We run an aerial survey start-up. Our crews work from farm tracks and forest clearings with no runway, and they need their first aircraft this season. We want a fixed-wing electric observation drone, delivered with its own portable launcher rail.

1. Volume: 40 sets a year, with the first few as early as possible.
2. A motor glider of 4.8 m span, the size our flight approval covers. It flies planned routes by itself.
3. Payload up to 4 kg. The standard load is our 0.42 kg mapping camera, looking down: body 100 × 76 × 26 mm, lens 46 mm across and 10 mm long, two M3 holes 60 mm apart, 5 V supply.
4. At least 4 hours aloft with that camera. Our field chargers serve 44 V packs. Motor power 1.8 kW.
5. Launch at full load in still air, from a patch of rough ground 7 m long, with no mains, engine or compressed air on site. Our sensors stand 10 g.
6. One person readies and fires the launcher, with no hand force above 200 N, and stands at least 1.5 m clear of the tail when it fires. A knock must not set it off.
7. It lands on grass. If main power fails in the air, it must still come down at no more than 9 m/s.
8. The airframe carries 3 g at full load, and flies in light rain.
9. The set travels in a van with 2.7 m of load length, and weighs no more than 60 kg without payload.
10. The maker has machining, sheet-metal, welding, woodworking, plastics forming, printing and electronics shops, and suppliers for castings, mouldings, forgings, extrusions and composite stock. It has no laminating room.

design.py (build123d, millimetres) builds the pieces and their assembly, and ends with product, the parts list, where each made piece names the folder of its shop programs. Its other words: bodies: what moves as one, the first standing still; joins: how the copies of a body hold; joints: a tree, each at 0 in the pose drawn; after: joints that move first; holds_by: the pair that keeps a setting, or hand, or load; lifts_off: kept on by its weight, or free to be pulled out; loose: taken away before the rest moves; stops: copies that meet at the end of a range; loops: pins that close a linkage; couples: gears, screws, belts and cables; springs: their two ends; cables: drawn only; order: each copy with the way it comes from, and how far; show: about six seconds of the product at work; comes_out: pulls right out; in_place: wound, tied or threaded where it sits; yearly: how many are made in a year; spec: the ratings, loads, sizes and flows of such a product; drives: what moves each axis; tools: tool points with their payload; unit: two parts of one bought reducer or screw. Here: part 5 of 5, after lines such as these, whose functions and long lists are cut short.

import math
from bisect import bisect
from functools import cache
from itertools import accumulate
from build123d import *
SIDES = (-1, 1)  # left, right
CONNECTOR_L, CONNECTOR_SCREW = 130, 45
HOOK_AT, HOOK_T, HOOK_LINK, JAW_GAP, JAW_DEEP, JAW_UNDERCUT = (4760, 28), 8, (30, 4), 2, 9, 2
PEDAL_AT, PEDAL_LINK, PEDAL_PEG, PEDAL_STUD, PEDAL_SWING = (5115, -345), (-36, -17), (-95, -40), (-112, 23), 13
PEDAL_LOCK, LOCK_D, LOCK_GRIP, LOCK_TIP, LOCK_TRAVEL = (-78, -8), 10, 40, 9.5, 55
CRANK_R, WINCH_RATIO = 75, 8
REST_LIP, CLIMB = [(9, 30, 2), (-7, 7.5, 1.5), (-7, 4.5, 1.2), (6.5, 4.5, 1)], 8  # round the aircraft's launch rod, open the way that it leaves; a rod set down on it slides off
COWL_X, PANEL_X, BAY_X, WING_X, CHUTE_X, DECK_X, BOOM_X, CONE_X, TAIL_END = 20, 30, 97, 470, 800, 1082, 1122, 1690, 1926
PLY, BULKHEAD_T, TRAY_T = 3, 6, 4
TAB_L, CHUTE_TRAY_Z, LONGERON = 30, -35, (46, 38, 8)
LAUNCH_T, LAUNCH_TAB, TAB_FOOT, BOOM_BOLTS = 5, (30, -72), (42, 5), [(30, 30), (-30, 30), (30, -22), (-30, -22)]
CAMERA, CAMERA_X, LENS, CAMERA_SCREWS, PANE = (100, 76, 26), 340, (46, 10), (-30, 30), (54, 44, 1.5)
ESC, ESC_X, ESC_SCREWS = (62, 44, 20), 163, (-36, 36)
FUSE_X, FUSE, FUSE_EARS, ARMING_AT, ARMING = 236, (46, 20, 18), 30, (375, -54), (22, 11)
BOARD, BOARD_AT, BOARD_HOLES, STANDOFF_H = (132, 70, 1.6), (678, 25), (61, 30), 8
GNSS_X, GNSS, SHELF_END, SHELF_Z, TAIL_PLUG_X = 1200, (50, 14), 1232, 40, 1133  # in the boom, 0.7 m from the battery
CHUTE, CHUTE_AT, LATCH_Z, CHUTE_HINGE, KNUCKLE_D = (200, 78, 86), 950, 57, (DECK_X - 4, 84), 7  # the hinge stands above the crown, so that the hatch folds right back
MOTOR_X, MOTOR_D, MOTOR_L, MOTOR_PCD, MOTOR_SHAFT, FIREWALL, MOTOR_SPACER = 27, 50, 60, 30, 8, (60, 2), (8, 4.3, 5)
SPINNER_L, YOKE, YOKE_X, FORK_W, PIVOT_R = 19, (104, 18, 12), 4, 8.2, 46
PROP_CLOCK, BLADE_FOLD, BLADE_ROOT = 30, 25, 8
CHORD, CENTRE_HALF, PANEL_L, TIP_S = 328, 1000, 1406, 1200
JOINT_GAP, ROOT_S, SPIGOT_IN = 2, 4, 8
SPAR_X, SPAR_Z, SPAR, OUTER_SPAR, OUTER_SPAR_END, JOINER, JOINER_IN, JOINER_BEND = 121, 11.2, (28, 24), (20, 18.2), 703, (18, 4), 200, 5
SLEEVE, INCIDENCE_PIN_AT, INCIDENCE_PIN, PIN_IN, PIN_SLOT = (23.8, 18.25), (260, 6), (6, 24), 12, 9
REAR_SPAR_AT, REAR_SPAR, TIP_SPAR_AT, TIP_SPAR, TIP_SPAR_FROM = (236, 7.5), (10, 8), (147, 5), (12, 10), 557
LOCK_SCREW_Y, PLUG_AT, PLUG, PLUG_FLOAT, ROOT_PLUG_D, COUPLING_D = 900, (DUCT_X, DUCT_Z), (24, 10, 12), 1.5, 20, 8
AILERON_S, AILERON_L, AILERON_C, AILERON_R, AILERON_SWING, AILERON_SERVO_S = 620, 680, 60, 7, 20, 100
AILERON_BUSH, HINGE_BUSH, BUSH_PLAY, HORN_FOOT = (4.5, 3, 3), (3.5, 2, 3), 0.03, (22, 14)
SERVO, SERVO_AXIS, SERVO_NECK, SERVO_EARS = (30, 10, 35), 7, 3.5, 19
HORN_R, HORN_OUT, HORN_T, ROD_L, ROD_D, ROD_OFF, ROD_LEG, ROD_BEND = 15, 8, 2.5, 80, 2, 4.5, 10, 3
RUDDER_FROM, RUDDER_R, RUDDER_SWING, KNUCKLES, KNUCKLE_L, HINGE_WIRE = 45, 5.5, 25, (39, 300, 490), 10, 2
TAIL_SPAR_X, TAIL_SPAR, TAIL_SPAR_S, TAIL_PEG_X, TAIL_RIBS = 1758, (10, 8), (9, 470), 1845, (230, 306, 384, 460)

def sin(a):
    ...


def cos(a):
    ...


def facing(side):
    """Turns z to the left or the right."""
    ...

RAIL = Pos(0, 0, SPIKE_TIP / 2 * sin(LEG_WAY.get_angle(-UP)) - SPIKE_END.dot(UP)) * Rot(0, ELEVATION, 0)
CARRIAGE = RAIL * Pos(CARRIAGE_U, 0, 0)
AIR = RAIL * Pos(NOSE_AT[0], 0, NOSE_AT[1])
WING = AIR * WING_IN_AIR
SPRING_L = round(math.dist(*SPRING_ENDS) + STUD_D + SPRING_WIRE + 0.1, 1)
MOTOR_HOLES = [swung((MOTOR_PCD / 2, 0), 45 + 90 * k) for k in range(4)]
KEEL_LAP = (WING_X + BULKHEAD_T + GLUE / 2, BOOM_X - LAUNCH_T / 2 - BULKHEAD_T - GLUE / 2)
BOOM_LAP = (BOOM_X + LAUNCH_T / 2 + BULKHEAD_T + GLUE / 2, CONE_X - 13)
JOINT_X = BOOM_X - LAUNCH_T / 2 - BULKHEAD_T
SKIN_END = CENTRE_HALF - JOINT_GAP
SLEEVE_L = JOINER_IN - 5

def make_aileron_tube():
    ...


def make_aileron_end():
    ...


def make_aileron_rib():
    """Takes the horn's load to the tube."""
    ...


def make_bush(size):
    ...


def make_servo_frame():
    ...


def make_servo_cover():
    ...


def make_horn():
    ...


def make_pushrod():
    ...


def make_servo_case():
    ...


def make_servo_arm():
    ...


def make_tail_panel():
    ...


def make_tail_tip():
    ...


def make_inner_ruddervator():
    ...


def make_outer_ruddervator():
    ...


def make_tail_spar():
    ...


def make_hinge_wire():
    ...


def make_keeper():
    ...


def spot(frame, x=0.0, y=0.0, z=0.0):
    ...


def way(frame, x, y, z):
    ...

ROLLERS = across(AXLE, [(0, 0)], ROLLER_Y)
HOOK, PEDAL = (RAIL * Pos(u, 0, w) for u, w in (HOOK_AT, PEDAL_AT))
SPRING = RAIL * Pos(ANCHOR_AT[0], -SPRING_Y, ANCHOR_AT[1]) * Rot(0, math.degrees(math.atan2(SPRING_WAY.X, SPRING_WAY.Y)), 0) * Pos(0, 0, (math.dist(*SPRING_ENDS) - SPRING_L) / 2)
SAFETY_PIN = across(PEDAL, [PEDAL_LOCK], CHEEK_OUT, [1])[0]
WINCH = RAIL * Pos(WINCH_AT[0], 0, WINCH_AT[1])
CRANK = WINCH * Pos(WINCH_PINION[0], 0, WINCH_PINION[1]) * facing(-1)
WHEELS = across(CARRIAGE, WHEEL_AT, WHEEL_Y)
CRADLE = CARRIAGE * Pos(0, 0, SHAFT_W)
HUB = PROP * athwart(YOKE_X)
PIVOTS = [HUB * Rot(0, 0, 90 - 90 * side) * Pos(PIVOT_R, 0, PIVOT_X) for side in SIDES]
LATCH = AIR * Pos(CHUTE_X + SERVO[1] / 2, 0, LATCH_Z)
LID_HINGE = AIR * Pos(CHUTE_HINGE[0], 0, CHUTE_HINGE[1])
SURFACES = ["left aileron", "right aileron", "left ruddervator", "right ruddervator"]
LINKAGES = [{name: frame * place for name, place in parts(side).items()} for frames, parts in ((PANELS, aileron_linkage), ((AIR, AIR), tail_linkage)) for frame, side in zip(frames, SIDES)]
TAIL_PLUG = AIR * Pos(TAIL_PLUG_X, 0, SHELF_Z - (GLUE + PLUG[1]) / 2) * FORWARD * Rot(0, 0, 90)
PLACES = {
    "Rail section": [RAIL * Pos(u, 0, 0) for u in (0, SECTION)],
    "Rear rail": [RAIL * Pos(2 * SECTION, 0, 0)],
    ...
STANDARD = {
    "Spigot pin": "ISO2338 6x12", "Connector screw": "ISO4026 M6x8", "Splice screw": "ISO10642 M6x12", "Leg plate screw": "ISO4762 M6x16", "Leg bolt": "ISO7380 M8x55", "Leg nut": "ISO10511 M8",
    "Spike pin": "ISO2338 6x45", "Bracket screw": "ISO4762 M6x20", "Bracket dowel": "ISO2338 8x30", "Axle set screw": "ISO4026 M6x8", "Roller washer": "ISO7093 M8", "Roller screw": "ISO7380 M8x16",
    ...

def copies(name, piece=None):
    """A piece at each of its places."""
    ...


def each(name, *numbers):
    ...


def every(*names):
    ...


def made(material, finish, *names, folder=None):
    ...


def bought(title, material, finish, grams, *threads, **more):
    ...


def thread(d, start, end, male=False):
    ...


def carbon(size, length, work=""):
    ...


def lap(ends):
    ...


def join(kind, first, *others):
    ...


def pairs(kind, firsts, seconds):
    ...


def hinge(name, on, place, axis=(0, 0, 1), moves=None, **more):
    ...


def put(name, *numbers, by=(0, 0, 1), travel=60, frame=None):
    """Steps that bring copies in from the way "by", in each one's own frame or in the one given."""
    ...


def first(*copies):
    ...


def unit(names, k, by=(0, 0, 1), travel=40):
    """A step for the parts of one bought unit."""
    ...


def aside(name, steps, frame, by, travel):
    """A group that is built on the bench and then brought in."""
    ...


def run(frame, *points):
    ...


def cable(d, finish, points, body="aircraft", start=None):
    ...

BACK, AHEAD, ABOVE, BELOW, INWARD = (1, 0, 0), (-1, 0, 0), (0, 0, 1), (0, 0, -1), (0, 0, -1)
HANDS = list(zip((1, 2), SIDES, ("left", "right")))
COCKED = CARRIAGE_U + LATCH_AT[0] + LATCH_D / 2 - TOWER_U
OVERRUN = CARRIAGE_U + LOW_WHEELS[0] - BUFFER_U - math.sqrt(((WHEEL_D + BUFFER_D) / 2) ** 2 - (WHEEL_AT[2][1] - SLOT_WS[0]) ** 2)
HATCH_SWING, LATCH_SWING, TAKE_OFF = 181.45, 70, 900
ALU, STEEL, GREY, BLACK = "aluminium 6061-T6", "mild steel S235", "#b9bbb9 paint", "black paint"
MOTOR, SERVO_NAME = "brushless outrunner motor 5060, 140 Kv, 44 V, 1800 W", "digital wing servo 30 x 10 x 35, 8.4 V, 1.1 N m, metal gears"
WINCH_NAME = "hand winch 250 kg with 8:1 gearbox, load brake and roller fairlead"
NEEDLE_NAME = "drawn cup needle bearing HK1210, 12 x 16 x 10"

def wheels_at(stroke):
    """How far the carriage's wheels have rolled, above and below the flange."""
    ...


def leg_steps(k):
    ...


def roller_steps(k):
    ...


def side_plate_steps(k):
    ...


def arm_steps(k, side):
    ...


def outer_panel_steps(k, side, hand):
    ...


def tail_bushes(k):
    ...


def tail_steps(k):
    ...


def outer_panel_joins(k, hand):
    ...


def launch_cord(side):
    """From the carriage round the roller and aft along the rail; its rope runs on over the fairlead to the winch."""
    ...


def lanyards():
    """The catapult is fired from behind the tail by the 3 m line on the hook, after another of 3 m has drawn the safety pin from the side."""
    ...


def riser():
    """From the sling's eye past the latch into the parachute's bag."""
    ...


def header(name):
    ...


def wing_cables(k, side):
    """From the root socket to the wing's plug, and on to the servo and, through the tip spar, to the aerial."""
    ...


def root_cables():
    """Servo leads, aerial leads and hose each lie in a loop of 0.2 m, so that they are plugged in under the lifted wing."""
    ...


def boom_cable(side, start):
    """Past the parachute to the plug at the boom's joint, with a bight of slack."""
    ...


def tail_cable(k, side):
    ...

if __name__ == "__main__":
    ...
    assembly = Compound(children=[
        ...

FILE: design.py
        *copies("Aileron tube", make_aileron_tube()),  # Aileron tube
        *copies("Aileron end", make_aileron_end()),  # Aileron end
        *copies("Aileron bush", make_bush(AILERON_BUSH)),  # Aileron bush
        *copies("Aileron rib", make_aileron_rib()),  # Aileron rib
        *copies("Servo frame", make_servo_frame()),  # Servo frame
        *copies("Wing servo cover", make_servo_cover()),  # Wing servo cover
        *copies("Tail servo cover", make_servo_cover()),  # Tail servo cover
        *copies("Cover screw"),  # Cover screw
        *copies("Servo screw"),  # Servo screw
        *copies("Servo case", make_servo_case()),  # Servo case
        *copies("Servo arm", make_servo_arm()),  # Servo arm
        *copies("Horn", make_horn()),  # Horn
        *copies("Pushrod", make_pushrod()),  # Pushrod
        *copies("Keeper", make_keeper()),  # Keeper
        *copies("Tail panel", make_tail_panel()),  # Tail panel
        *copies("Tail tip", make_tail_tip()),  # Tail tip
        *copies("Inner ruddervator", make_inner_ruddervator()),  # Inner ruddervator
        *copies("Outer ruddervator", make_outer_ruddervator()),  # Outer ruddervator
        *copies("Tail spar", make_tail_spar()),  # Tail spar
        *copies("Tail insert"),  # Tail insert
        *copies("Tail screw"),  # Tail screw
        *copies("Hinge bush", make_bush(HINGE_BUSH)),  # Hinge bush
        *copies("Hinge wire", make_hinge_wire()),  # Hinge wire
    ])

product = {
    "name": "Fixed-wing observation drone on its elastic catapult",
    "yearly": 40,
    "pieces": {
        **made("aluminium 6063-T6", "aluminium", "Rail section", "Rear rail"),
        **made(ALU, "aluminium", "Spigot", "Leg", "Ferrule", "Roller spacer", "Side plate", "Shaft tube", "Arm sleeve", "Cradle arm", "Wing rest",
               "Firewall", "Yoke", "Spinner", "Wing bearer", "Wing post", "Launch rod", "Wing joiner", "Front stop", "Sling sleeve"),
        **made("aluminium 7075-T6", "aluminium", "Wheel spacer"),
        **made(ALU, "#1d1d1f paint", "Spike", "Roller bracket", "Foot block", "Stop block", "Launch frame"),
        **made(ALU, "#24359a paint", "Pedal peg"),
        **made("aluminium 5052-H32", "#58585a paint", "Ground plate"),
        **made(STEEL, BLACK, "Splice plate", "Cheek", "Release link"),
        **made(STEEL, "#5a5654 paint", "Leg plate", "Leg socket"),
        **made("structural steel S355", BLACK, "Pedal lever", "Pedal hub"),
        **made("steel C45", "blackened steel", "Hook", "Latch roller"),
        **made("hardened shaft steel", "steel", "Latch axle"),
        **made("stainless steel 303", "stainless steel", "Roller axle", "Cheek spacer", "Clevis pin", "Pedal stud", "Anchor stud", "Tie bar", "Cord pin", "Cradle shaft"),
        **made("stainless steel 304", "stainless steel", "Hinge wire"),
        **made("spring steel", "zinc steel", "Pushrod"),
        **made("spring steel", "#d8b400 paint", "Pedal spring"),
        **made("acetal (POM)", "#d9c400 plastic", "Cord roller"),
        **made("acetal (POM)", "#d2d2ce plastic", "Wheel", "Collar"),
        **made("rubber", "black rubber", "Rest pad"),
        **made("foam", "black rubber", "Battery pad", "Damper pad", "Landing pad"),
        **made("foam", "#d2d2ce plastic", "Centre core", "Front middle core", "Rear middle core", "Left core", "Right core"),  # rigid, closed cells
        **made("PC", "clear", "Camera pane"),
        **made("PC", GREY, "Left side panel", "Right side panel", "Left centre shell", "Right centre shell", "Left boom shell", "Right boom shell", "Upper centre skin", "Lower centre skin",
               "Left upper skin", "Left lower skin", "Right upper skin", "Right lower skin", "Aileron skin"),
        **made("PC", BLACK, "Wing servo cover", folder="servo_cover"),
        **made("PC", GREY, "Tail servo cover", folder="servo_cover"),
        **made("PA12", GREY, "Nose cowl", "Front hatch", "Belly cover", "Parachute hatch", "Rear deck", "Wing fairing", "Left root rib", "Right root rib", "Left wing tip", "Right wing tip",
               "Aileron end", "Horn", "Tail cone", "Tail panel", "Tail tip", "Inner ruddervator", "Outer ruddervator"),
        **made("PA12", "#d2d2ce plastic", "Belly seat", "Wing block", "Hinge block", "Servo frame", "Aileron rib"),
        **made("plywood", "plywood", "Side frame", "Battery tray", "Battery stop", "Avionics tray", "Front bulkhead", "Rear bulkhead", "Parachute tray", "Joint bulkhead", "Boom bulkhead", "Boom former",
               "Centre rib", "End rib", "Aileron spar", "Receiver shelf"),
        **made("FR4", "green plastic", "Power board"),
        **{name: {"bought": size} for name, size in STANDARD.items()},
        **{name: {"bought": STANDARD[name], "finish": "blackened steel"} for name in ("Tie screw", "Roller screw", "Cheek screw", "Cheek bolt", "Leg plate screw", "Bracket screw", "Winch screw")},
        **{name: {"bought": STANDARD[name], "finish": "zinc steel"} for name in ("Leg bolt", "Splice screw", "Wheel screw", "Rest screw", "Cowl screw")},
        "Roller washer": bought("large washer ISO 7093 M8", "steel", "blackened steel", 6),
        "Arm washer": bought("thick washer DIN 7349 M4, 4.3 x 12 x 1.6", "stainless steel", "stainless steel", 1.2),
        **{f"Roller bearing {ring}": {"bought": "BEARING 6002"} for ring in ("inner", "outer")},
        **{f"Wheel bearing {ring}": bought("sealed ball bearing 6200-2RS, 10 x 30 x 9", "bearing steel 100Cr6", "bright steel", grams) for ring, grams in (("inner", 9), ("outer", 23))},
        "Slot nut": bought("T-slot nut for profile, slot 8, M6", "steel", "zinc steel", 8, thread(6, (0, 0, -0.8), (0, 0, -8))),
        "Slot connector": bought("straight connector for profile, slot 8, 130 long, M6", "steel", "zinc steel", 80, *(thread(6, (k * CONNECTOR_SCREW, 0, -0.8), (k * CONNECTOR_SCREW, 0, -8)) for k in SIDES)),
        "Buffer": bought("polyurethane buffer 15 x 14 with M6 stud", "rubber", "#a9a9a6 rubber", 6, thread(6, (0, 0, 0), (0, 0, -8), True)),
        "Safety pin": bought("detent pin 10 x 40 with ring, stainless, 47 kN double shear", "stainless steel 304", "stainless steel", 39),
        "Friction washer": bought("flat ring DIN 7603 18 x 24 x 1.5, vulcanised fibre", "vulcanised fibre", "#6b2a22 plastic", 0.4),
        "Disc spring": bought("disc spring 20 x 10.2 x 1.1, 1570 N as fitted", "spring steel 51CrV4", "blackened steel", 2),
        "Motor spacer": bought("aluminium round spacer M4 x 5, plain, outside 8", "aluminium", "aluminium", 0.48),
        "Cradle bush": bought("flanged composite bush 10 x 12 x 7, flange 18", "mild steel strip with sintered bronze and PTFE lining", "zinc steel", 2.9),
        "Pivot bush": bought("wrapped composite bush 12 x 14 x 8", "mild steel strip with sintered bronze and PTFE lining", "zinc steel", 2.4),
        "Needle cup": bought(NEEDLE_NAME, "case-hardened sheet steel", "bright steel", 2.53),
        "Needle cage": bought(NEEDLE_NAME, "bearing steel 100Cr6 needles in a steel cage", "bright steel", 2.07),
        "Winch frame": bought(WINCH_NAME, "steel", BLACK, 950),
        "Winch roller": bought(WINCH_NAME, "PA6", "black plastic", 30),
        "Winch drum": bought(WINCH_NAME, "steel", BLACK, 900),
        "Winch crank": bought(WINCH_NAME, "steel", "#d8b400 paint", 240),
        "Winch grip": bought(WINCH_NAME, "PP", "black plastic", 50),
        "Motor stator": bought(MOTOR, "aluminium", "aluminium", 270, *(thread(4, (x, y, 0), (x, y, 7)) for x, y in MOTOR_HOLES)),
        "Motor rotor": bought(MOTOR, "steel", "blackened steel", 190, thread(4, (0, 0, YOKE_X + 0.5 - MOTOR_X), (0, 0, YOKE_X + 10.5 - MOTOR_X))),
        "Blade": bought("folding propeller blade 18 x 11, carbon, 8 mm root", "carbon fibre", GREY, 16),
        "Motor controller": bought("brushless motor controller 12S, 60 A", "aluminium", "aluminium", 110, *(thread(3, (x, 0, 0), (x, 0, 6)) for x in ESC_SCREWS)),
        "Battery": bought("lithium-ion battery pack 12S6P, 44 V, 30 Ah, with protection board, thermistor, carrying strap and XT90 socket", "PVC", "blue plastic", 5400),
        "Battery plug": bought("anti-spark plug XT90, 90 A", "PA6", "#d8b400 plastic", 10),
        "Battery strap": bought("hook-and-loop strap 20 x 500", "fabric", "black plastic", 8, flexible=True),
        "Fuse holder": bought("fuse holder with 60 A 58 V fuse", "PA6", "black plastic", 35),
        "Board fuse": bought("in-line holder with 5 A 58 V blade fuse", "PA6", "black plastic", 6),
        "Back-up supply": bought("back-up supply, lithium 2S, 7.4 V, 1.3 Ah, 15 A, with charger, protection board, thermistor and 10 minute timer", "PVC", "blue plastic", 75),
        "Arming socket": bought("anti-spark panel socket XT90, 90 A", "PA6", "grey plastic", 12),
        "Arming plug": bought("anti-spark loop plug XT90, 90 A", "PA6", "#b9bbb9 plastic", 12),
        "Camera": bought("mapping camera with 35 mm pancake lens, 5 V", "aluminium", "black plastic", 420, *(thread(3, (x, 0, 0), (x, 0, 6)) for x in CAMERA_SCREWS)),
        "Autopilot": bought("autopilot with inertial sensors and barometer, 5 V", "ABS", "black plastic", 75),
        "Modem": bought("radio modem 900 MHz, 1 W, two aerial ports, 5 V", "aluminium", "aluminium", 25),
        "Airspeed sensor": bought("differential pressure sensor, 5 V", "ABS", "black plastic", 5),
        "Satellite receiver": bought("GNSS receiver with compass, 5 V", "ABS", "black plastic", 33),
        "Root socket": bought("sealed round panel socket, 6 pole with 2 coaxial contacts, 5 A", "PA6", "black plastic", 7),
        "Root plug": bought("sealed round push-pull plug, 6 pole with 2 coaxial contacts, 5 A", "PA6", "black plastic", 9),
        "Hose coupling": bought("push-in panel coupling for 3 mm hose", "PA6", "black plastic", 1.5),
        "Tail socket": bought("connector socket, 15 pole, 5 A", "PA6", "green plastic", 4),
        "Tail plug": bought("connector plug, 15 pole, 5 A", "PA6", "green plastic", 4),
        "Hinge bush": bought("polymer plain bush 2 x 3.5 x 3", "PA6", "#58585a plastic", 0.03),
        "Aileron bush": bought("polymer plain bush 3 x 4.5 x 3", "PA6", "#58585a plastic", 0.04),
        "Keel strip": lap(KEEL_LAP),
        "Lower boom strip": lap(BOOM_LAP),
        "Upper boom strip": lap(BOOM_LAP),
        "Slit tape": bought("self-adhesive PVC tape 48 x 0.2", "PVC", "#b9bbb9 plastic", 3, flexible=True),
        "Sling": bought("aramid webbing sling 16 x 1.5 with two sewn eyes, 9 kN", "fabric", "#d8b400 plastic", 6, flexible=True),
        "Pitot": bought("pitot tube on mast", "aluminium", "aluminium", 10),
        "Aerial": bought("wire dipole aerial 900 MHz", "stainless steel", "stainless steel", 4),
        "Wing socket": bought("wing connector socket, 6 pole with coaxial contact", "PA6", "green plastic", 4),
        "Wing plug": bought("wing connector plug, 6 pole with coaxial contact", "PA6", "green plastic", 4),
        "Parachute": bought("parachute 3 m for 25 kg in its bag, with 6 mm aramid riser, swivel and spring-loaded pilot chute", "fabric", "orange plastic", 660),
        "Servo case": bought(SERVO_NAME, "aluminium", "black plastic", 26, *(thread(2.5, *((SERVO_AXIS + k * SERVO_EARS, y * SERVO[1] / 2, -SERVO_NECK - SERVO[2] / 2) for y in SIDES)) for k in SIDES)),
        "Servo arm": bought(SERVO_NAME, "aluminium", "black plastic", 3),
        "Keeper": bought("push-on retaining clip for 2 mm rod", "PA6", "#d2d2ce plastic", 0.1),
        "Tee nut": bought("tee nut M4 x 4", "steel", "zinc steel", 1.3, thread(4, (0, 0, 1), (0, 0, -3.8))),
        "Standoff": bought("hexagon standoff M3 x 8", "brass", "brass", 1.2, thread(3, (0, 0, 0), (0, 0, STANDOFF_H))),
        "Centre spar": carbon(SPAR, 2 * SKIN_END, " and drilled"),
        "Rear spar": carbon(REAR_SPAR, 2 * SKIN_END),
        "Joiner sleeve": carbon(SLEEVE, SLEEVE_L, f", ground to {SLEEVE[0]}, reamed to {SLEEVE[1]} and drilled"),
        "Outer spar": carbon(OUTER_SPAR, OUTER_SPAR_END - ROOT_S - 1, f" and reamed to {OUTER_SPAR[1]} for the joiner"),
        "Tip spar": carbon(TIP_SPAR, TIP_S + 20 - TIP_SPAR_FROM),
        "Aileron tube": carbon(TIP_SPAR, AILERON_L - 12),
        "Tail spar": carbon(TAIL_SPAR, TAIL_SPAR_S[1] - TAIL_SPAR_S[0], " and drilled"),
        "Longeron": carbon((LONGERON[2], LONGERON[2] - 2), JOINT_X - CHUTE_X + 2 * BULKHEAD_T),
    },
    "bodies": {
        "launcher": each("Rail section"),
        **{f"{hand} roller": [f"Cord roller-{k}", *each("Roller bearing outer", 2 * k - 1, 2 * k)] for k, _, hand in HANDS},
        "hook": ["Hook-1", "Pivot bush-1", "Clevis pin-1", "Clevis clip-1"],
        "pedal": [*every("Pedal lever", "Pedal hub", "Pedal peg", "Pedal stud", "Peg screw", "Stud screw"), *each("Pivot bush", 2, 3), "Clevis pin-2", "Clevis clip-2"],
        "link": each("Release link"),
        "safety pin": each("Safety pin"),
        "winch drum": each("Winch drum"),
        "winch roller": each("Winch roller"),
        "winch crank": every("Winch crank", "Winch grip"),
        "carriage": every("Side plate", "Wheel bearing inner", "Wheel spacer", "Wheel screw", "Wheel nut", "Tie bar", "Latch axle", "Tie screw", "Cord pin", "Cord pin screw", "Cradle bush", "Stop block", "Stop screw",
                          "Shaft tube", "Friction washer", "Belly seat", "Seat insert", "Seat screw"),
        "latch roller": every("Latch roller", "Needle cup", "Needle cage"),
        **{f"wheel {k + 1}": [wheel, ring] for k, (wheel, ring) in enumerate(zip(each("Wheel"), each("Wheel bearing outer")))},
        "cradle": every("Cradle shaft", "Arm sleeve", "Cradle arm", "Disc spring", "Arm washer", "Arm screw", "Wing rest", "Rest screw", "Rest dowel", "Rest pad"),
        "aircraft": every(*(name for name in list(PLACES)[list(PLACES).index("Nose cowl"):] if name not in (
            "Parachute hatch", "Motor rotor", "Yoke", "Yoke set screw", "Spinner", "Spinner screw", "Blade", "Blade screw", "Blade nut", "Aileron skin", "Aileron tube", "Aileron end",
            "Aileron bush", "Aileron rib", "Servo arm", "Horn", "Pushrod", "Keeper", "Inner ruddervator", "Outer ruddervator", "Hinge bush"))) + [tail_bushes(k)[0] for k in (1, 2)],
        "propeller": every("Motor rotor", "Yoke", "Yoke set screw", "Spinner", "Spinner screw", "Blade screw", "Blade nut"),
        **{f"blade {k}": each("Blade", k) for k in (1, 2)},
        **{f"{hand} aileron": [*(f"{name}-{k}" for name in ("Aileron tube", "Aileron rib", "Horn", "Hinge bush")), *(copy for name in ("Aileron skin", "Aileron end", "Aileron bush") for copy in each(name, 2 * k - 1, 2 * k))]
           for k, _, hand in HANDS},
        **{f"{hand} ruddervator": [f"Inner ruddervator-{k}", f"Outer ruddervator-{k}", f"Horn-{k + 2}", f"Hinge bush-{k + 2}", *tail_bushes(k)[1:]] for k, _, hand in HANDS},
        **{f"{surface} servo": each("Servo arm", k) for k, surface in enumerate(SURFACES, 1)},
        **{f"{surface} pushrod": [f"Pushrod-{k}", *each("Keeper", 2 * k - 1, 2 * k)] for k, surface in enumerate(SURFACES, 1)},
        "parachute latch": ["Servo arm-5"],
        "parachute hatch": each("Parachute hatch"),
    },
    # Screws without a lock nut go in with threadlocker, but for those of rail joints, wing, boom, hatch, covers and the battery's front stop, which are undone in the field
    "joins": [
        *join("weld", "Leg plate-1", *each("Leg socket")), *join("weld", "Pedal lever-1", "Pedal hub-1"),  # TIG fillet all round
        *pairs("press", ["Hook-1", *each("Pedal hub", 1, 1)], each("Pivot bush")), *join("press", "Latch roller-1", *each("Needle cup")), *join("press", "Roller bracket-1", "Bracket dowel-1"),
        *pairs("press", each("Spigot"), each("Spigot pin")), *pairs("press", each("Spike"), each("Spike pin")), *pairs("press", each("Side plate"), each("Cradle bush")), *pairs("press", each("Wing rest"), each("Rest dowel")),
        *pairs("press", each("Cord roller", 1, 1, 2, 2), each("Roller bearing outer")), *pairs("press", each("Wheel"), each("Wheel bearing outer")),
        *pairs("clamp", each("Pushrod", 1, 1, 2, 2, 3, 3, 4, 4), each("Keeper")),
        *pairs("glue", each("Wing rest"), each("Rest pad")),
        *pairs("press", each("Battery tray", 1, 1) + each("Boom bulkhead", 1, 1, 1, 1) + each("Battery tray", 1, 1), each("Tee nut")),
        *pairs("press", ["Nose cowl-1", "Wing fairing-1"], each("Hatch insert")), *join("press", "Belly seat-1", *each("Seat insert")), *join("press", "Tail cone-1", *each("Tail insert")),  # knurled and set with heat
        *pairs("press", every("Arming socket", "Battery", "Root socket", "Tail socket", "Wing socket"), every("Arming plug", "Battery plug", "Root plug", "Tail plug", "Wing plug")),  # held by their sprung contacts, and pulled by hand
        *join("glue", "Rear deck-1", "Hatch pin-1"), *join("glue", "Nose cowl-1", *every("Firewall", "Motor spacer")), *pairs("glue", each("Wing bearer", 1, 1, 2, 2), each("Wing post")),
        *join("glue", "Left centre shell-1", "Right centre shell-1"), *join("glue", "Left boom shell-1", "Right boom shell-1"),
        *join("glue", "Belly cover-1", *every("Camera pane", "Landing pad")), *join("glue", "Receiver shelf-1", "Boom bulkhead-1", "Tail socket-1"), *pairs("glue", each("Horn"), each("Hinge bush")),
        *(seam for k, _, hand in HANDS for seam in (
            *join("glue", f"Side frame-{k}", *every("Battery tray", "Battery stop", "Avionics tray", "Wing bearer", "Launch rod", "Front bulkhead", "Rear bulkhead")),
            *join("glue", f"{hand.capitalize()} side panel-1", f"Side frame-{k}", "Nose cowl-1"),
            *join("glue", f"{hand.capitalize()} centre shell-1", f"Side frame-{k}", *every("Front bulkhead", "Rear bulkhead", "Joint bulkhead", "Keel strip")),
            *join("glue", f"{hand.capitalize()} boom shell-1", *every("Boom bulkhead", "Boom former", "Tail cone", "Lower boom strip", "Upper boom strip", "Receiver shelf")),
            *join("glue", f"Longeron-{k}", "Rear bulkhead-1", "Joint bulkhead-1"),
            *join("glue", f"Tail panel-{k}", f"Tail spar-{k}", f"Tail tip-{k}", f"Hinge wire-{k}"), *join("glue", f"Inner ruddervator-{k}", f"Outer ruddervator-{k}", f"Horn-{k + 2}"),
            *pairs("glue", ["Tail cone-1", *each("Inner ruddervator", k, k), f"Outer ruddervator-{k}"], tail_bushes(k)),  # bonded with the wire through them, which lines them up
            *join("glue", f"End rib-{k}", f"Wing socket-{k}"), *outer_panel_joins(k, hand))),
        *join("glue", "Parachute tray-1", "Rear bulkhead-1", "Joint bulkhead-1"), *join("glue", "Rear deck-1", "Left centre shell-1", "Right centre shell-1"), *join("glue", "Right side panel-1", "Arming socket-1"),
        *join("glue", "Battery tray-1", *every("Nose cowl", "Battery stop", "Battery pad")), *join("glue", "Avionics tray-1", "Damper pad-1"),
        *pairs("glue", ["Receiver shelf-1", "Battery tray-1", "Damper pad-1", *each("Avionics tray", 1, 1, 1)],
               every("Satellite receiver", "Board fuse", "Autopilot", "Modem", "Airspeed sensor", "Back-up supply")),  # on adhesive tape, so that they come off
        *(strap for k in (1, 2) for strap in join("tie", f"Battery strap-{k}", "Battery-1", "Battery tray-1")),  # drawn tight and closed by hook and loop
        *join("rests", "Parachute-1", "Parachute tray-1"),  # its spring wedges it between tray and hatch
        *join("glue", "Centre spar-1", *every("Joiner sleeve", "Sling sleeve", "Wing block", "Centre rib", "Centre core", "End rib")), *join("glue", "Rear spar-1", *every("Wing block", "Centre rib", "Centre core", "End rib")),
        *join("glue", "Lower centre skin-1", *every("Wing block", "Centre rib", "Centre core", "End rib", "Front middle core", "Rear middle core", "Pitot", "Root socket", "Hose coupling")),
        *(bond for block in each("Wing block") for bond in join("glue", block, *every("Front middle core", "Rear middle core"))),
        *join("glue", "Upper centre skin-1", *every("Lower centre skin", "Front middle core", "Rear middle core", "Wing block", "Centre rib", "Centre core", "End rib")),
        *join("glue", "Sling-1", "Sling sleeve-1"), *join("glue", "Wing fairing-1", "Slit tape-1"),
    ],
    "joints": [
        *(hinge(f"{hand} roller", "launcher", ROLLERS[k - 1]) for k, _, hand in HANDS),
        {"name": "safety pin", "type": "slide", "on": "launcher", "moves": "safety pin", "at": spot(SAFETY_PIN), "axis": way(SAFETY_PIN, 0, 0, 1), "range": [0, LOCK_TRAVEL], "loose": True},
        hinge("pedal", "launcher", PEDAL, (0, -1, 0), range=[0, PEDAL_SWING], after={"safety pin": LOCK_TRAVEL}),
        hinge("link", "pedal", PEDAL * Pos(PEDAL_LINK[0], 0, PEDAL_LINK[1]), (0, 1, 0)),
        hinge("hook", "launcher", HOOK, (0, 1, 0)),
        hinge("winch crank", "launcher", CRANK, holds_by=["Winch crank-1", "Winch frame-1"]),
        hinge("winch drum", "launcher", WINCH * facing(-1)),
        hinge("winch roller", "launcher", PLACES["Winch roller"][0]),
        {"name": "launch", "type": "slide", "on": "launcher", "moves": "carriage", "at": spot(CARRIAGE), "axis": way(RAIL, *AHEAD), "range": [COCKED, OVERRUN], "after": {"safety pin": LOCK_TRAVEL, "pedal": PEDAL_SWING},
         "holds_by": "load"},  # the cords hold it at the rollers, and the hook, locked by the safety pin, at the rear end
        *(hinge(f"wheel {k}", "carriage", wheel) for k, wheel in enumerate(WHEELS, 1)),
        hinge("latch roller", "carriage", PLACES["Latch roller"][0]),
        hinge("cradle", "carriage", CRADLE, (0, -1, 0), range=[0, 90], after={"take-off": TAKE_OFF}, holds_by=["Friction washer-1", "Arm sleeve-1"]),  # it swings forward as the carriage is stopped, and is raised by hand
        {"name": "take-off", "type": "slide", "on": "carriage", "moves": "aircraft", "at": spot(AIR, BOOM_X, 0, LAUNCH_TAB[1]), "axis": way(RAIL, -cos(CLIMB), 0, sin(CLIMB)), "range": [0, TAKE_OFF],
         "lifts_off": True, "comes_out": True},  # past the first 15 mm, nothing guides it: it flies
        hinge("propeller", "aircraft", HUB, (0, 0, -1), after={f"blade {k}": 90 - BLADE_FOLD for k in (1, 2)}),
        *(hinge(f"blade {k}", "propeller", pivot, (0, 1, 0), range=[0, 90 - BLADE_FOLD], holds_by="load") for k, pivot in enumerate(PIVOTS, 1)),  # flung open by their spin, folded by the air
        *(joint for surface, parts, swing in zip(SURFACES, LINKAGES, (AILERON_SWING, AILERON_SWING, RUDDER_SWING, RUDDER_SWING)) for joint in (
            hinge(surface, "aircraft", parts["hinge"], (0, 1, 0), range=[-swing, swing]), hinge(f"{surface} servo", "aircraft", parts["case"]), hinge(f"{surface} pushrod", f"{surface} servo", parts["pushrod"]))),
        hinge("parachute latch", "aircraft", LATCH, (0, 0, -1), range=[0, LATCH_SWING]),
        hinge("parachute hatch", "aircraft", LID_HINGE, (0, 1, 0), range=[0, HATCH_SWING], after={"parachute latch": LATCH_SWING}, holds_by="load"),  # latched shut, thrown open by the pilot chute, and laid back on the boom by the air
    ],
    "stops": [
        *({"joint": "pedal", "at": at, "between": ["Pedal peg-1", "Cheek-1"]} for at in (0, PEDAL_SWING)),
        {"joint": "launch", "at": COCKED, "between": ["Latch roller-1", "Cheek-1"]}, {"joint": "launch", "at": OVERRUN, "between": ["Wheel-3", "Buffer-1"]},
        *({"joint": "cradle", "at": at, "between": ["Cradle arm-1", "Stop block-1"]} for at in (0, 90)),
        {"joint": "take-off", "at": 0, "between": ["Launch frame-1", "Belly seat-1"]},
        *({"joint": f"blade {k}", "at": 90 - BLADE_FOLD, "between": [f"Blade-{k}", "Yoke-1"]} for k in (1, 2)),
        {"joint": "parachute hatch", "at": HATCH_SWING, "between": ["Parachute hatch-1", "Left boom shell-1"]},
    ],
    "loops": [
        {"between": ["link", "hook"], "at": spot(HOOK, HOOK_LINK[0], 0, HOOK_LINK[1]), "axis": [0, 1, 0]},
        *({"between": [f"{surface} pushrod", surface], "at": spot(parts["pushrod"], ROD_L), "axis": way(parts["pushrod"], 0, 0, 1)} for surface, parts in zip(SURFACES, LINKAGES)),
    ],
    "couples": [{"follows": "winch drum", "drive": "winch crank", "ratio": -1 / WINCH_RATIO, "between": ["Winch drum-1", "Winch crank-1"], "unit": True}],
    "springs": [{"copy": "Pedal spring-1", "from": ["launcher", spot(SPRING)], "to": ["pedal", spot(SPRING, 0, 0, SPRING_L)]}],
    "drives": [
        {"joint": "propeller", "by": ["Motor stator-1", "Motor rotor-1"], "rated": 2, "peak": 3, "speed": 34000},
        *({"joint": joint, "by": [f"Servo case-{k}", f"Servo arm-{k}"], "rated": 0.6, "peak": 1.1, "speed": 400} for k, joint in enumerate([*SURFACES, "parachute latch"], 1)),
    ],
    "tools": [{"on": "Camera-1", "at": spot(PLACES["Camera"][0], 0, 0, CAMERA[2]), "payload_kg": 4}],
    # Supply rails:
    #   44 V, 45 A peak: battery > its plug > 60 A fuse > arming plug > motor controller > three phases to the motor, which needs no encoder or brake
    #     The arming plug is the stop and cuts only the motor. It goes in last, and the autopilot starts the motor only once it has felt the launch
    #   44 V, 2.5 A peak: battery's plug, ahead of that fuse > 5 A fuse > power board
    #   7.4 V, 15 A: back-up supply > power board, where diodes let it feed all three converters, and the parachute latch directly, if the 44 V fails
    #   8.3 V, 5 A: first converter > a resettable fuse each > root plug > wing plugs > aileron servos
    #   8.3 V, 5 A: second converter > a resettable fuse each > tail plug > ruddervator servos; and by a diode and a fuse of its own > parachute latch
    #   5 V, 3 A: third converter > autopilot, which feeds and reads receiver (by the tail plug), airspeed sensor, modem and camera, and sends the motor controller and the servos their pulses
    #   Past the rollers the same cords brake the carriage with 420 to 520 N each: 690 J before the buffers, for its 530 to 620 J. The buffers only keep it on the rail when the cords are slack
    #   It is cocked with the ropes paid out, and only then is the pedal trodden; wound up, it is fired by the hook's lanyard, with 150 N, from 2 m behind the tail
    #   Stakes from the field kit, through ground plate and spikes, take the recoil
    "cables": [
        *(line for side in SIDES for line in launch_cord(side)),
        *lanyards(),
        riser(),
        cable(4.5, "red plastic", run(AIR, (181, -15, 12), (165, -15, 12), (148, -22, 2), (140, -30, -18), (139, -31, -39), (147, -29, -58), (170, -28, -63), (210, -33, -60), (231, -37, -52), (FUSE_X, -23, -51))),
        cable(4.5, "red plastic", run(AIR, (FUSE_X, 23, -51), (238, 38, -52), (252, 47, -50), (290, 46, -47), (350, 43, -47), (365, 43, -52), (370, 50, -54))),
        cable(4.5, "red plastic", run(AIR, (380, 50, -54), (378, 43, -59), (352, 45, -62), (290, 48, -58), (248, 46, -62), (216, 22, -62), (205, 12, -53), (194, 12, -51))),
        cable(4.5, "black plastic", run(AIR, (181, -25, 12), (168, -27, 11), (153, -36, -3), (147, -39, -22), (147, -39, -40), (154, -35, -51), (160, -22, -51))),
        *(cable(3.2, "black plastic", run(AIR, (31, y - 14, -24.5), (32, y - 13, -30), (46, y - 8, -40), (75, y, -48), (100, y, -52), (120, y, -51), (132, y, -51))) for y in (10, 14, 18)),
        cable(4, "black plastic", run(AIR, (181, -20, 9), (166, -21, 6), (142, -36, -2), (133, -40, -22), (133, -40, -42), (146, -46, -52), (179, -46, -50))),
        cable(4, "black plastic", [*run(AIR, (203, -46, -50), (250, -48, -46), (436, -48, -46), (460, -30, -56), (473, -16, -60), (520, 20, -58), (534, 44, -30), (541, 50, 2), (590, 48, 15), (610, 44, 24)), *header("supply")[::-1]]),
        cable(2.5, "grey plastic", run(AIR, (567.5, -44, 8), (552, -44, 6), (534, -42, -14), (528, -38, -44), (500, -34, -60), (473, -32, -62), (440, -48, -56), (395, -52, -52), (288, -52, -52), (245, -46, -62), (212, -20, -58), (194, -14, -53))),
        cable(3, "grey plastic", run(AIR, (567.5, -24, 8), (552, -24, 6), (534, -24, -14), (528, -24, -46), (500, -24, -66), (473, -26, -68), (445, -44, -64), (400, -47, -60), (376, -47, -57), (366, -38, -55))),
        cable(2.5, "grey plastic", run(AIR, (652.5, -40, 6), (660, -40, 5.8), (674, -40, 1.2), (681.5, -40, 1))),
        cable(2.5, "grey plastic", run(AIR, (580, 21, 0), (580, 14, 0.2), (580, -5, 4.8), (580, -12, 5))),
        cable(4, "grey plastic", [*header("pilot"), *run(AIR, (706, -14, 26), (660, -22, 28), (640, -26, 27), (636, -26, 20))]),
        cable(3.6, "red plastic", [*header("backup"), *run(AIR, (716, 12, 24), (745, 17, 22), (760, 21, 10), (764, 13, 2))]),
        *root_cables(),
        cable(4.5, "black plastic", boom_cable(1, [*header("tail"), *run(AIR, (745, 29, 21), (772, 37, 12))])),
        cable(2.5, "grey plastic", boom_cable(-1, run(AIR, (652.5, -22, 10), (680, -18, 11), (745, -19, 15), (780, -36, 14)))),
        cable(2.5, "grey plastic", [*run(TAIL_PLUG, (0, 0, -PLUG[2]), (0, 0, -PLUG[2] - 8)), *run(AIR, (1162, 0, 42), (1167, 0, 49), (GNSS_X - GNSS[0] / 2, 0, 50))]),
        *(line for k, side, _ in HANDS for line in (*wing_cables(k, side), tail_cable(k, side))),
        cable(2.5, "black plastic", [*header("latch"), *run(AIR, (745, 8, 20), (775, 18, 13), (797, 12, 2), (805, 7, 10), (805, 7, LATCH_Z - SERVO_NECK - SERVO[2]))]),
    ],
    "order": [
        *first("Rail section-1"), *put("Spigot", 1, by=BACK, travel=220), *put("Spigot pin", 1), *put("Slot connector", 1, 2, 5, 6, by=BACK, frame=RAIL, travel=80), *put("Rail section", 2, by=BACK, travel=220),
        *put("Spigot", 2, by=BACK, travel=220), *put("Spigot pin", 2), *put("Slot connector", 3, 4, 7, 8, by=BACK, frame=RAIL, travel=80), *put("Rear rail", by=BACK, travel=220), *put("Connector screw"),
        *put("Slot nut", *range(1, 9), *range(11, 17), by=AHEAD, frame=RAIL, travel=1600), *put("Slot nut", *range(17, 31), by=BACK, frame=RAIL, travel=190), *put("Splice plate"), *put("Splice screw"),
        *aside("leg bracket", [*first("Leg plate-1"), *put("Leg socket")], RAIL, BELOW, 60), *put("Leg plate screw"), *leg_steps(1), *leg_steps(2),
        *aside("roller bracket", [*first("Roller bracket-1"), *put("Bracket dowel")], RAIL, BELOW, 60), *put("Bracket screw"), *put("Roller axle", travel=120), *put("Axle set screw"), *roller_steps(1), *roller_steps(2),
        *put("Cheek", 2, by=(0, 1, 0), frame=RAIL), *put("Cheek screw", *range(6, 11)), *put("Cheek spacer", by=INWARD), *put("Collar", 2, by=INWARD),
        *aside("release", [*first("Pedal lever-1"), *put("Pedal hub"), *put("Pivot bush", 2, 3), *put("Release link", by=(0, 1, 0), frame=RAIL), *aside("hook", [*first("Hook-1"), *put("Pivot bush", 1)], RAIL, (0, -1, 0), 60),
                           *put("Clevis pin", by=INWARD), *put("Clevis clip", by=BACK)], RAIL, (0, -1, 0), 60), *put("Collar", 1),
        *aside("foot", [*first("Ground plate-1"), *put("Foot block"), *put("Ground screw")], Pos(), BELOW, 60),
        *aside("left cheek", [*first("Cheek-1"), *put("Anchor stud"), *put("Anchor screw")], RAIL, (0, -1, 0), 60), *put("Cheek screw", *range(1, 6)), *put("Cheek bolt"), *put("Cheek nut"),
        *put("Pedal peg"), *put("Peg screw"), *put("Pedal stud"), *put("Stud screw"), *put("Pedal spring", by=(0, -1, 0), frame=RAIL),
        {"put": every("Winch frame", "Winch drum", "Winch roller", "Winch crank", "Winch grip"), "from": way(RAIL, *BELOW), "travel": 60}, *put("Winch screw"), *put("Safety pin"),
        *aside("carriage", [
            {"group": "right side", "steps": side_plate_steps(2)}, *first("@right side"), *put("Tie bar", by=INWARD), *put("Latch axle", by=INWARD), *put("Tie screw", 3, 4), *put("Shaft tube", by=INWARD),
            *aside("latch roller", [*first("Latch roller-1"), *(step for k in (1, 2) for step in unit(("Needle cup", "Needle cage"), k))], RAIL, (0, -1, 0), 100),
            *aside("seat", [*first("Belly seat-1"), *put("Seat insert")], RAIL, (0, -1, 0), 60), *aside("left side", side_plate_steps(1), RAIL, (0, -1, 0), 60), *put("Tie screw", 1, 2), *put("Seat screw"),
            *put("Cradle shaft", travel=180), *(step for k, side, _ in HANDS for step in arm_steps(k, side))], RAIL, AHEAD, 1600),
        *put("Slot nut", 9, 10, by=AHEAD, frame=RAIL), *put("Buffer"),
        *aside("aircraft", [
            *first("Battery tray-1"), *put("Tee nut", 1, 2, 7, 8), *put("Side frame", 2, by=(0, 1, 0), frame=AIR), *put("Wing bearer", by=(0, -1, 0)), *put("Wing post"), *put("Battery stop", by=(-1, 0, 0)),
            *aside("avionics", [*first("Avionics tray-1"), *(step for name in ("Standoff", "Standoff screw", "Power board", "Board screw", "Damper pad", "Autopilot", "Modem", "Airspeed sensor", "Back-up supply") for step in put(name))], AIR, (0, -1, 0), 60),
            *put("Side frame", 1, by=(0, -1, 0), frame=AIR), *put("Front bulkhead", by=BELOW, frame=AIR, travel=160), *put("Rear bulkhead"), *put("Parachute tray", by=BACK), *put("Longeron"), *put("Joint bulkhead"),
            *unit(("Servo case", "Servo arm"), 5, by=(0, -1, 0)), *put("Latch screw", travel=14), *put("Keel strip", by=BELOW), *put("Left centre shell", by=(0, -1, 0), travel=100), *put("Right centre shell", by=(0, 1, 0), travel=100),
            *put("Motor controller"), *put("Camera"), *put("Tray screw"), *put("Fuse holder"), *put("Fuse screw"), *put("Fuse nut"), *put("Board fuse"),
            *aside("nose", [*first("Nose cowl-1"), *put("Hatch insert", 1), *put("Cowl screw", travel=12), *put("Firewall", by=INWARD), *put("Motor spacer", travel=100), *unit(("Motor stator", "Motor rotor"), 1, travel=120), *put("Motor screw")], AIR, AHEAD, 60),
            *put("Left side panel", by=(0, -1, 0)), *put("Right side panel", by=(0, 1, 0)), *put("Launch rod", travel=160), *put("Arming socket"),
            *aside("belly", [*first("Belly cover-1"), *put("Camera pane"), *(step for k in range(1, 5) for step in put("Landing pad", k, frame=AIR))], AIR, BELOW, 80), *put("Belly screw", travel=80),
            *aside("hub", [*first("Yoke-1"), *put("Blade", frame=HUB), *put("Blade screw"), *put("Blade nut")], AIR, AHEAD, 240), *put("Yoke set screw"), *put("Spinner", by=INWARD), *put("Spinner screw"),
            *put("Launch frame"),
            *aside("boom", [*first("Boom former-1"), *put("Lower boom strip", by=BELOW), *put("Upper boom strip"),
                            *aside("boom front", [*first("Boom bulkhead-1"), *put("Tee nut", 3, 4, 5, 6), *put("Receiver shelf", by=BACK), *put("Satellite receiver"), *put("Tail socket", by=BELOW, frame=AIR, travel=20), *put("Tail plug")], AIR, AHEAD, 120),
                            *put("Right boom shell", by=(0, 1, 0), travel=80),
                            *put("Tail cone", by=(0, -1, 0), travel=80), *put("Left boom shell", by=(0, -1, 0), travel=80), *tail_steps(1), *tail_steps(2)], AIR, BACK, 60), *put("Boom bolt", travel=30),
            *put("Parachute", travel=120), {"put": ["Parachute hatch-1"], "path": [way(AIR, 8, 0, 0), way(AIR, 0, 0, 60)]}, *put("Rear deck"), *put("Hatch pin", travel=80), *put("Battery pad", travel=100),

            *aside("wing", [
                *first("Centre spar-1"), *put("Joiner sleeve", travel=220), *put("Sling sleeve", travel=1060),
                *(step for k, side, _ in HANDS for name in ("Wing block", "Centre rib", "End rib") for step in put(name, k, by=(0, side, 0), frame=WING, travel=1000)), *put("Centre core", by=BELOW), *put("Front middle core", by=BELOW), *put("Rear middle core", by=BELOW),
                *put("Rear spar", travel=2020), *put("Wing socket"), *put("Wing plug"), *put("Lower centre skin", by=BELOW), *(step for name in ("Pitot", "Root socket", "Root plug", "Hose coupling") for step in put(name, by=BELOW)),
                *put("Upper centre skin"), {"put": each("Sling"), "in_place": "threaded"},
                *(step for k, side, hand in HANDS for step in aside(f"{hand} panel", outer_panel_steps(k, side, hand), WING, (0, side, 0), 220)), *put("Joiner screw")], AIR, ABOVE, 80),
            *aside("fairing", [*first("Wing fairing-1"), *put("Hatch insert", 2)], AIR, ABOVE, 60), *put("Front wing screw"), *put("Rear wing screw"), *put("Slit tape"),
            {"put": each("Battery"), "path": [way(AIR, -66, 0, 0), way(AIR, 0, 0, 120)]}, {"put": each("Battery strap"), "in_place": "threaded"},
            {"put": each("Front stop"), "path": [way(AIR, -14, 0, 0), way(AIR, 0, 0, 120)]}, *put("Front stop screw", travel=20), *put("Battery plug", travel=15),
            *put("Front hatch"), *put("Hatch screw"), *put("Arming plug")], RAIL, (-cos(CLIMB), 0, sin(CLIMB)), TAKE_OFF),
    ],
    "show": [
        {"move": {"safety pin": LOCK_TRAVEL}, "seconds": 0.2},
        {"move": {"pedal": PEDAL_SWING}, "seconds": 0.2},
        {"move": {"launch": COCKED, **wheels_at(COCKED)}, "seconds": 1.2},
        {"move": {"pedal": 0}, "seconds": 0.2},
        {"move": {"safety pin": 0}, "seconds": 0.2},
        {"move": {"winch crank": 720, "left aileron": AILERON_SWING, "right aileron": -AILERON_SWING, "left ruddervator": RUDDER_SWING, "right ruddervator": RUDDER_SWING}, "seconds": 0.7},
        {"move": {**{surface: 0 for surface in SURFACES}, "safety pin": LOCK_TRAVEL, "blade 1": 90 - BLADE_FOLD, "blade 2": 90 - BLADE_FOLD}, "seconds": 0.4},
        {"move": {"pedal": PEDAL_SWING}, "seconds": 0.2},
        {"move": {"launch": 0, **wheels_at(0), "left roller": 3600, "right roller": -3600}, "seconds": 0.9},
        {"move": {"launch": 300, **wheels_at(300), "take-off": 150, "propeller": 360}, "seconds": 0.2},
        {"move": {"launch": 600, **wheels_at(600), "take-off": 550, "cradle": 90, "propeller": 1080}, "seconds": 0.5},
        {"move": {"take-off": TAKE_OFF, "propeller": 3600, "left aileron": -AILERON_SWING, "right aileron": AILERON_SWING, "left ruddervator": -RUDDER_SWING, "right ruddervator": RUDDER_SWING}, "seconds": 0.9},
        {"move": {"parachute latch": LATCH_SWING, **{surface: 0 for surface in SURFACES}}, "seconds": 0.2},
        {"move": {"parachute hatch": HATCH_SWING}, "seconds": 0.5},
    ],
    "spec": {
        "grams": 48000,
        "size": [None, 4800, None], "volts": 44, "watts": 1800,
        "loads": [{"on": roller, "newtons": 1700, "way": way(RAIL, *BACK)} for roller in each("Cord roller")],  # both runs of a tensioned cord
    },
}
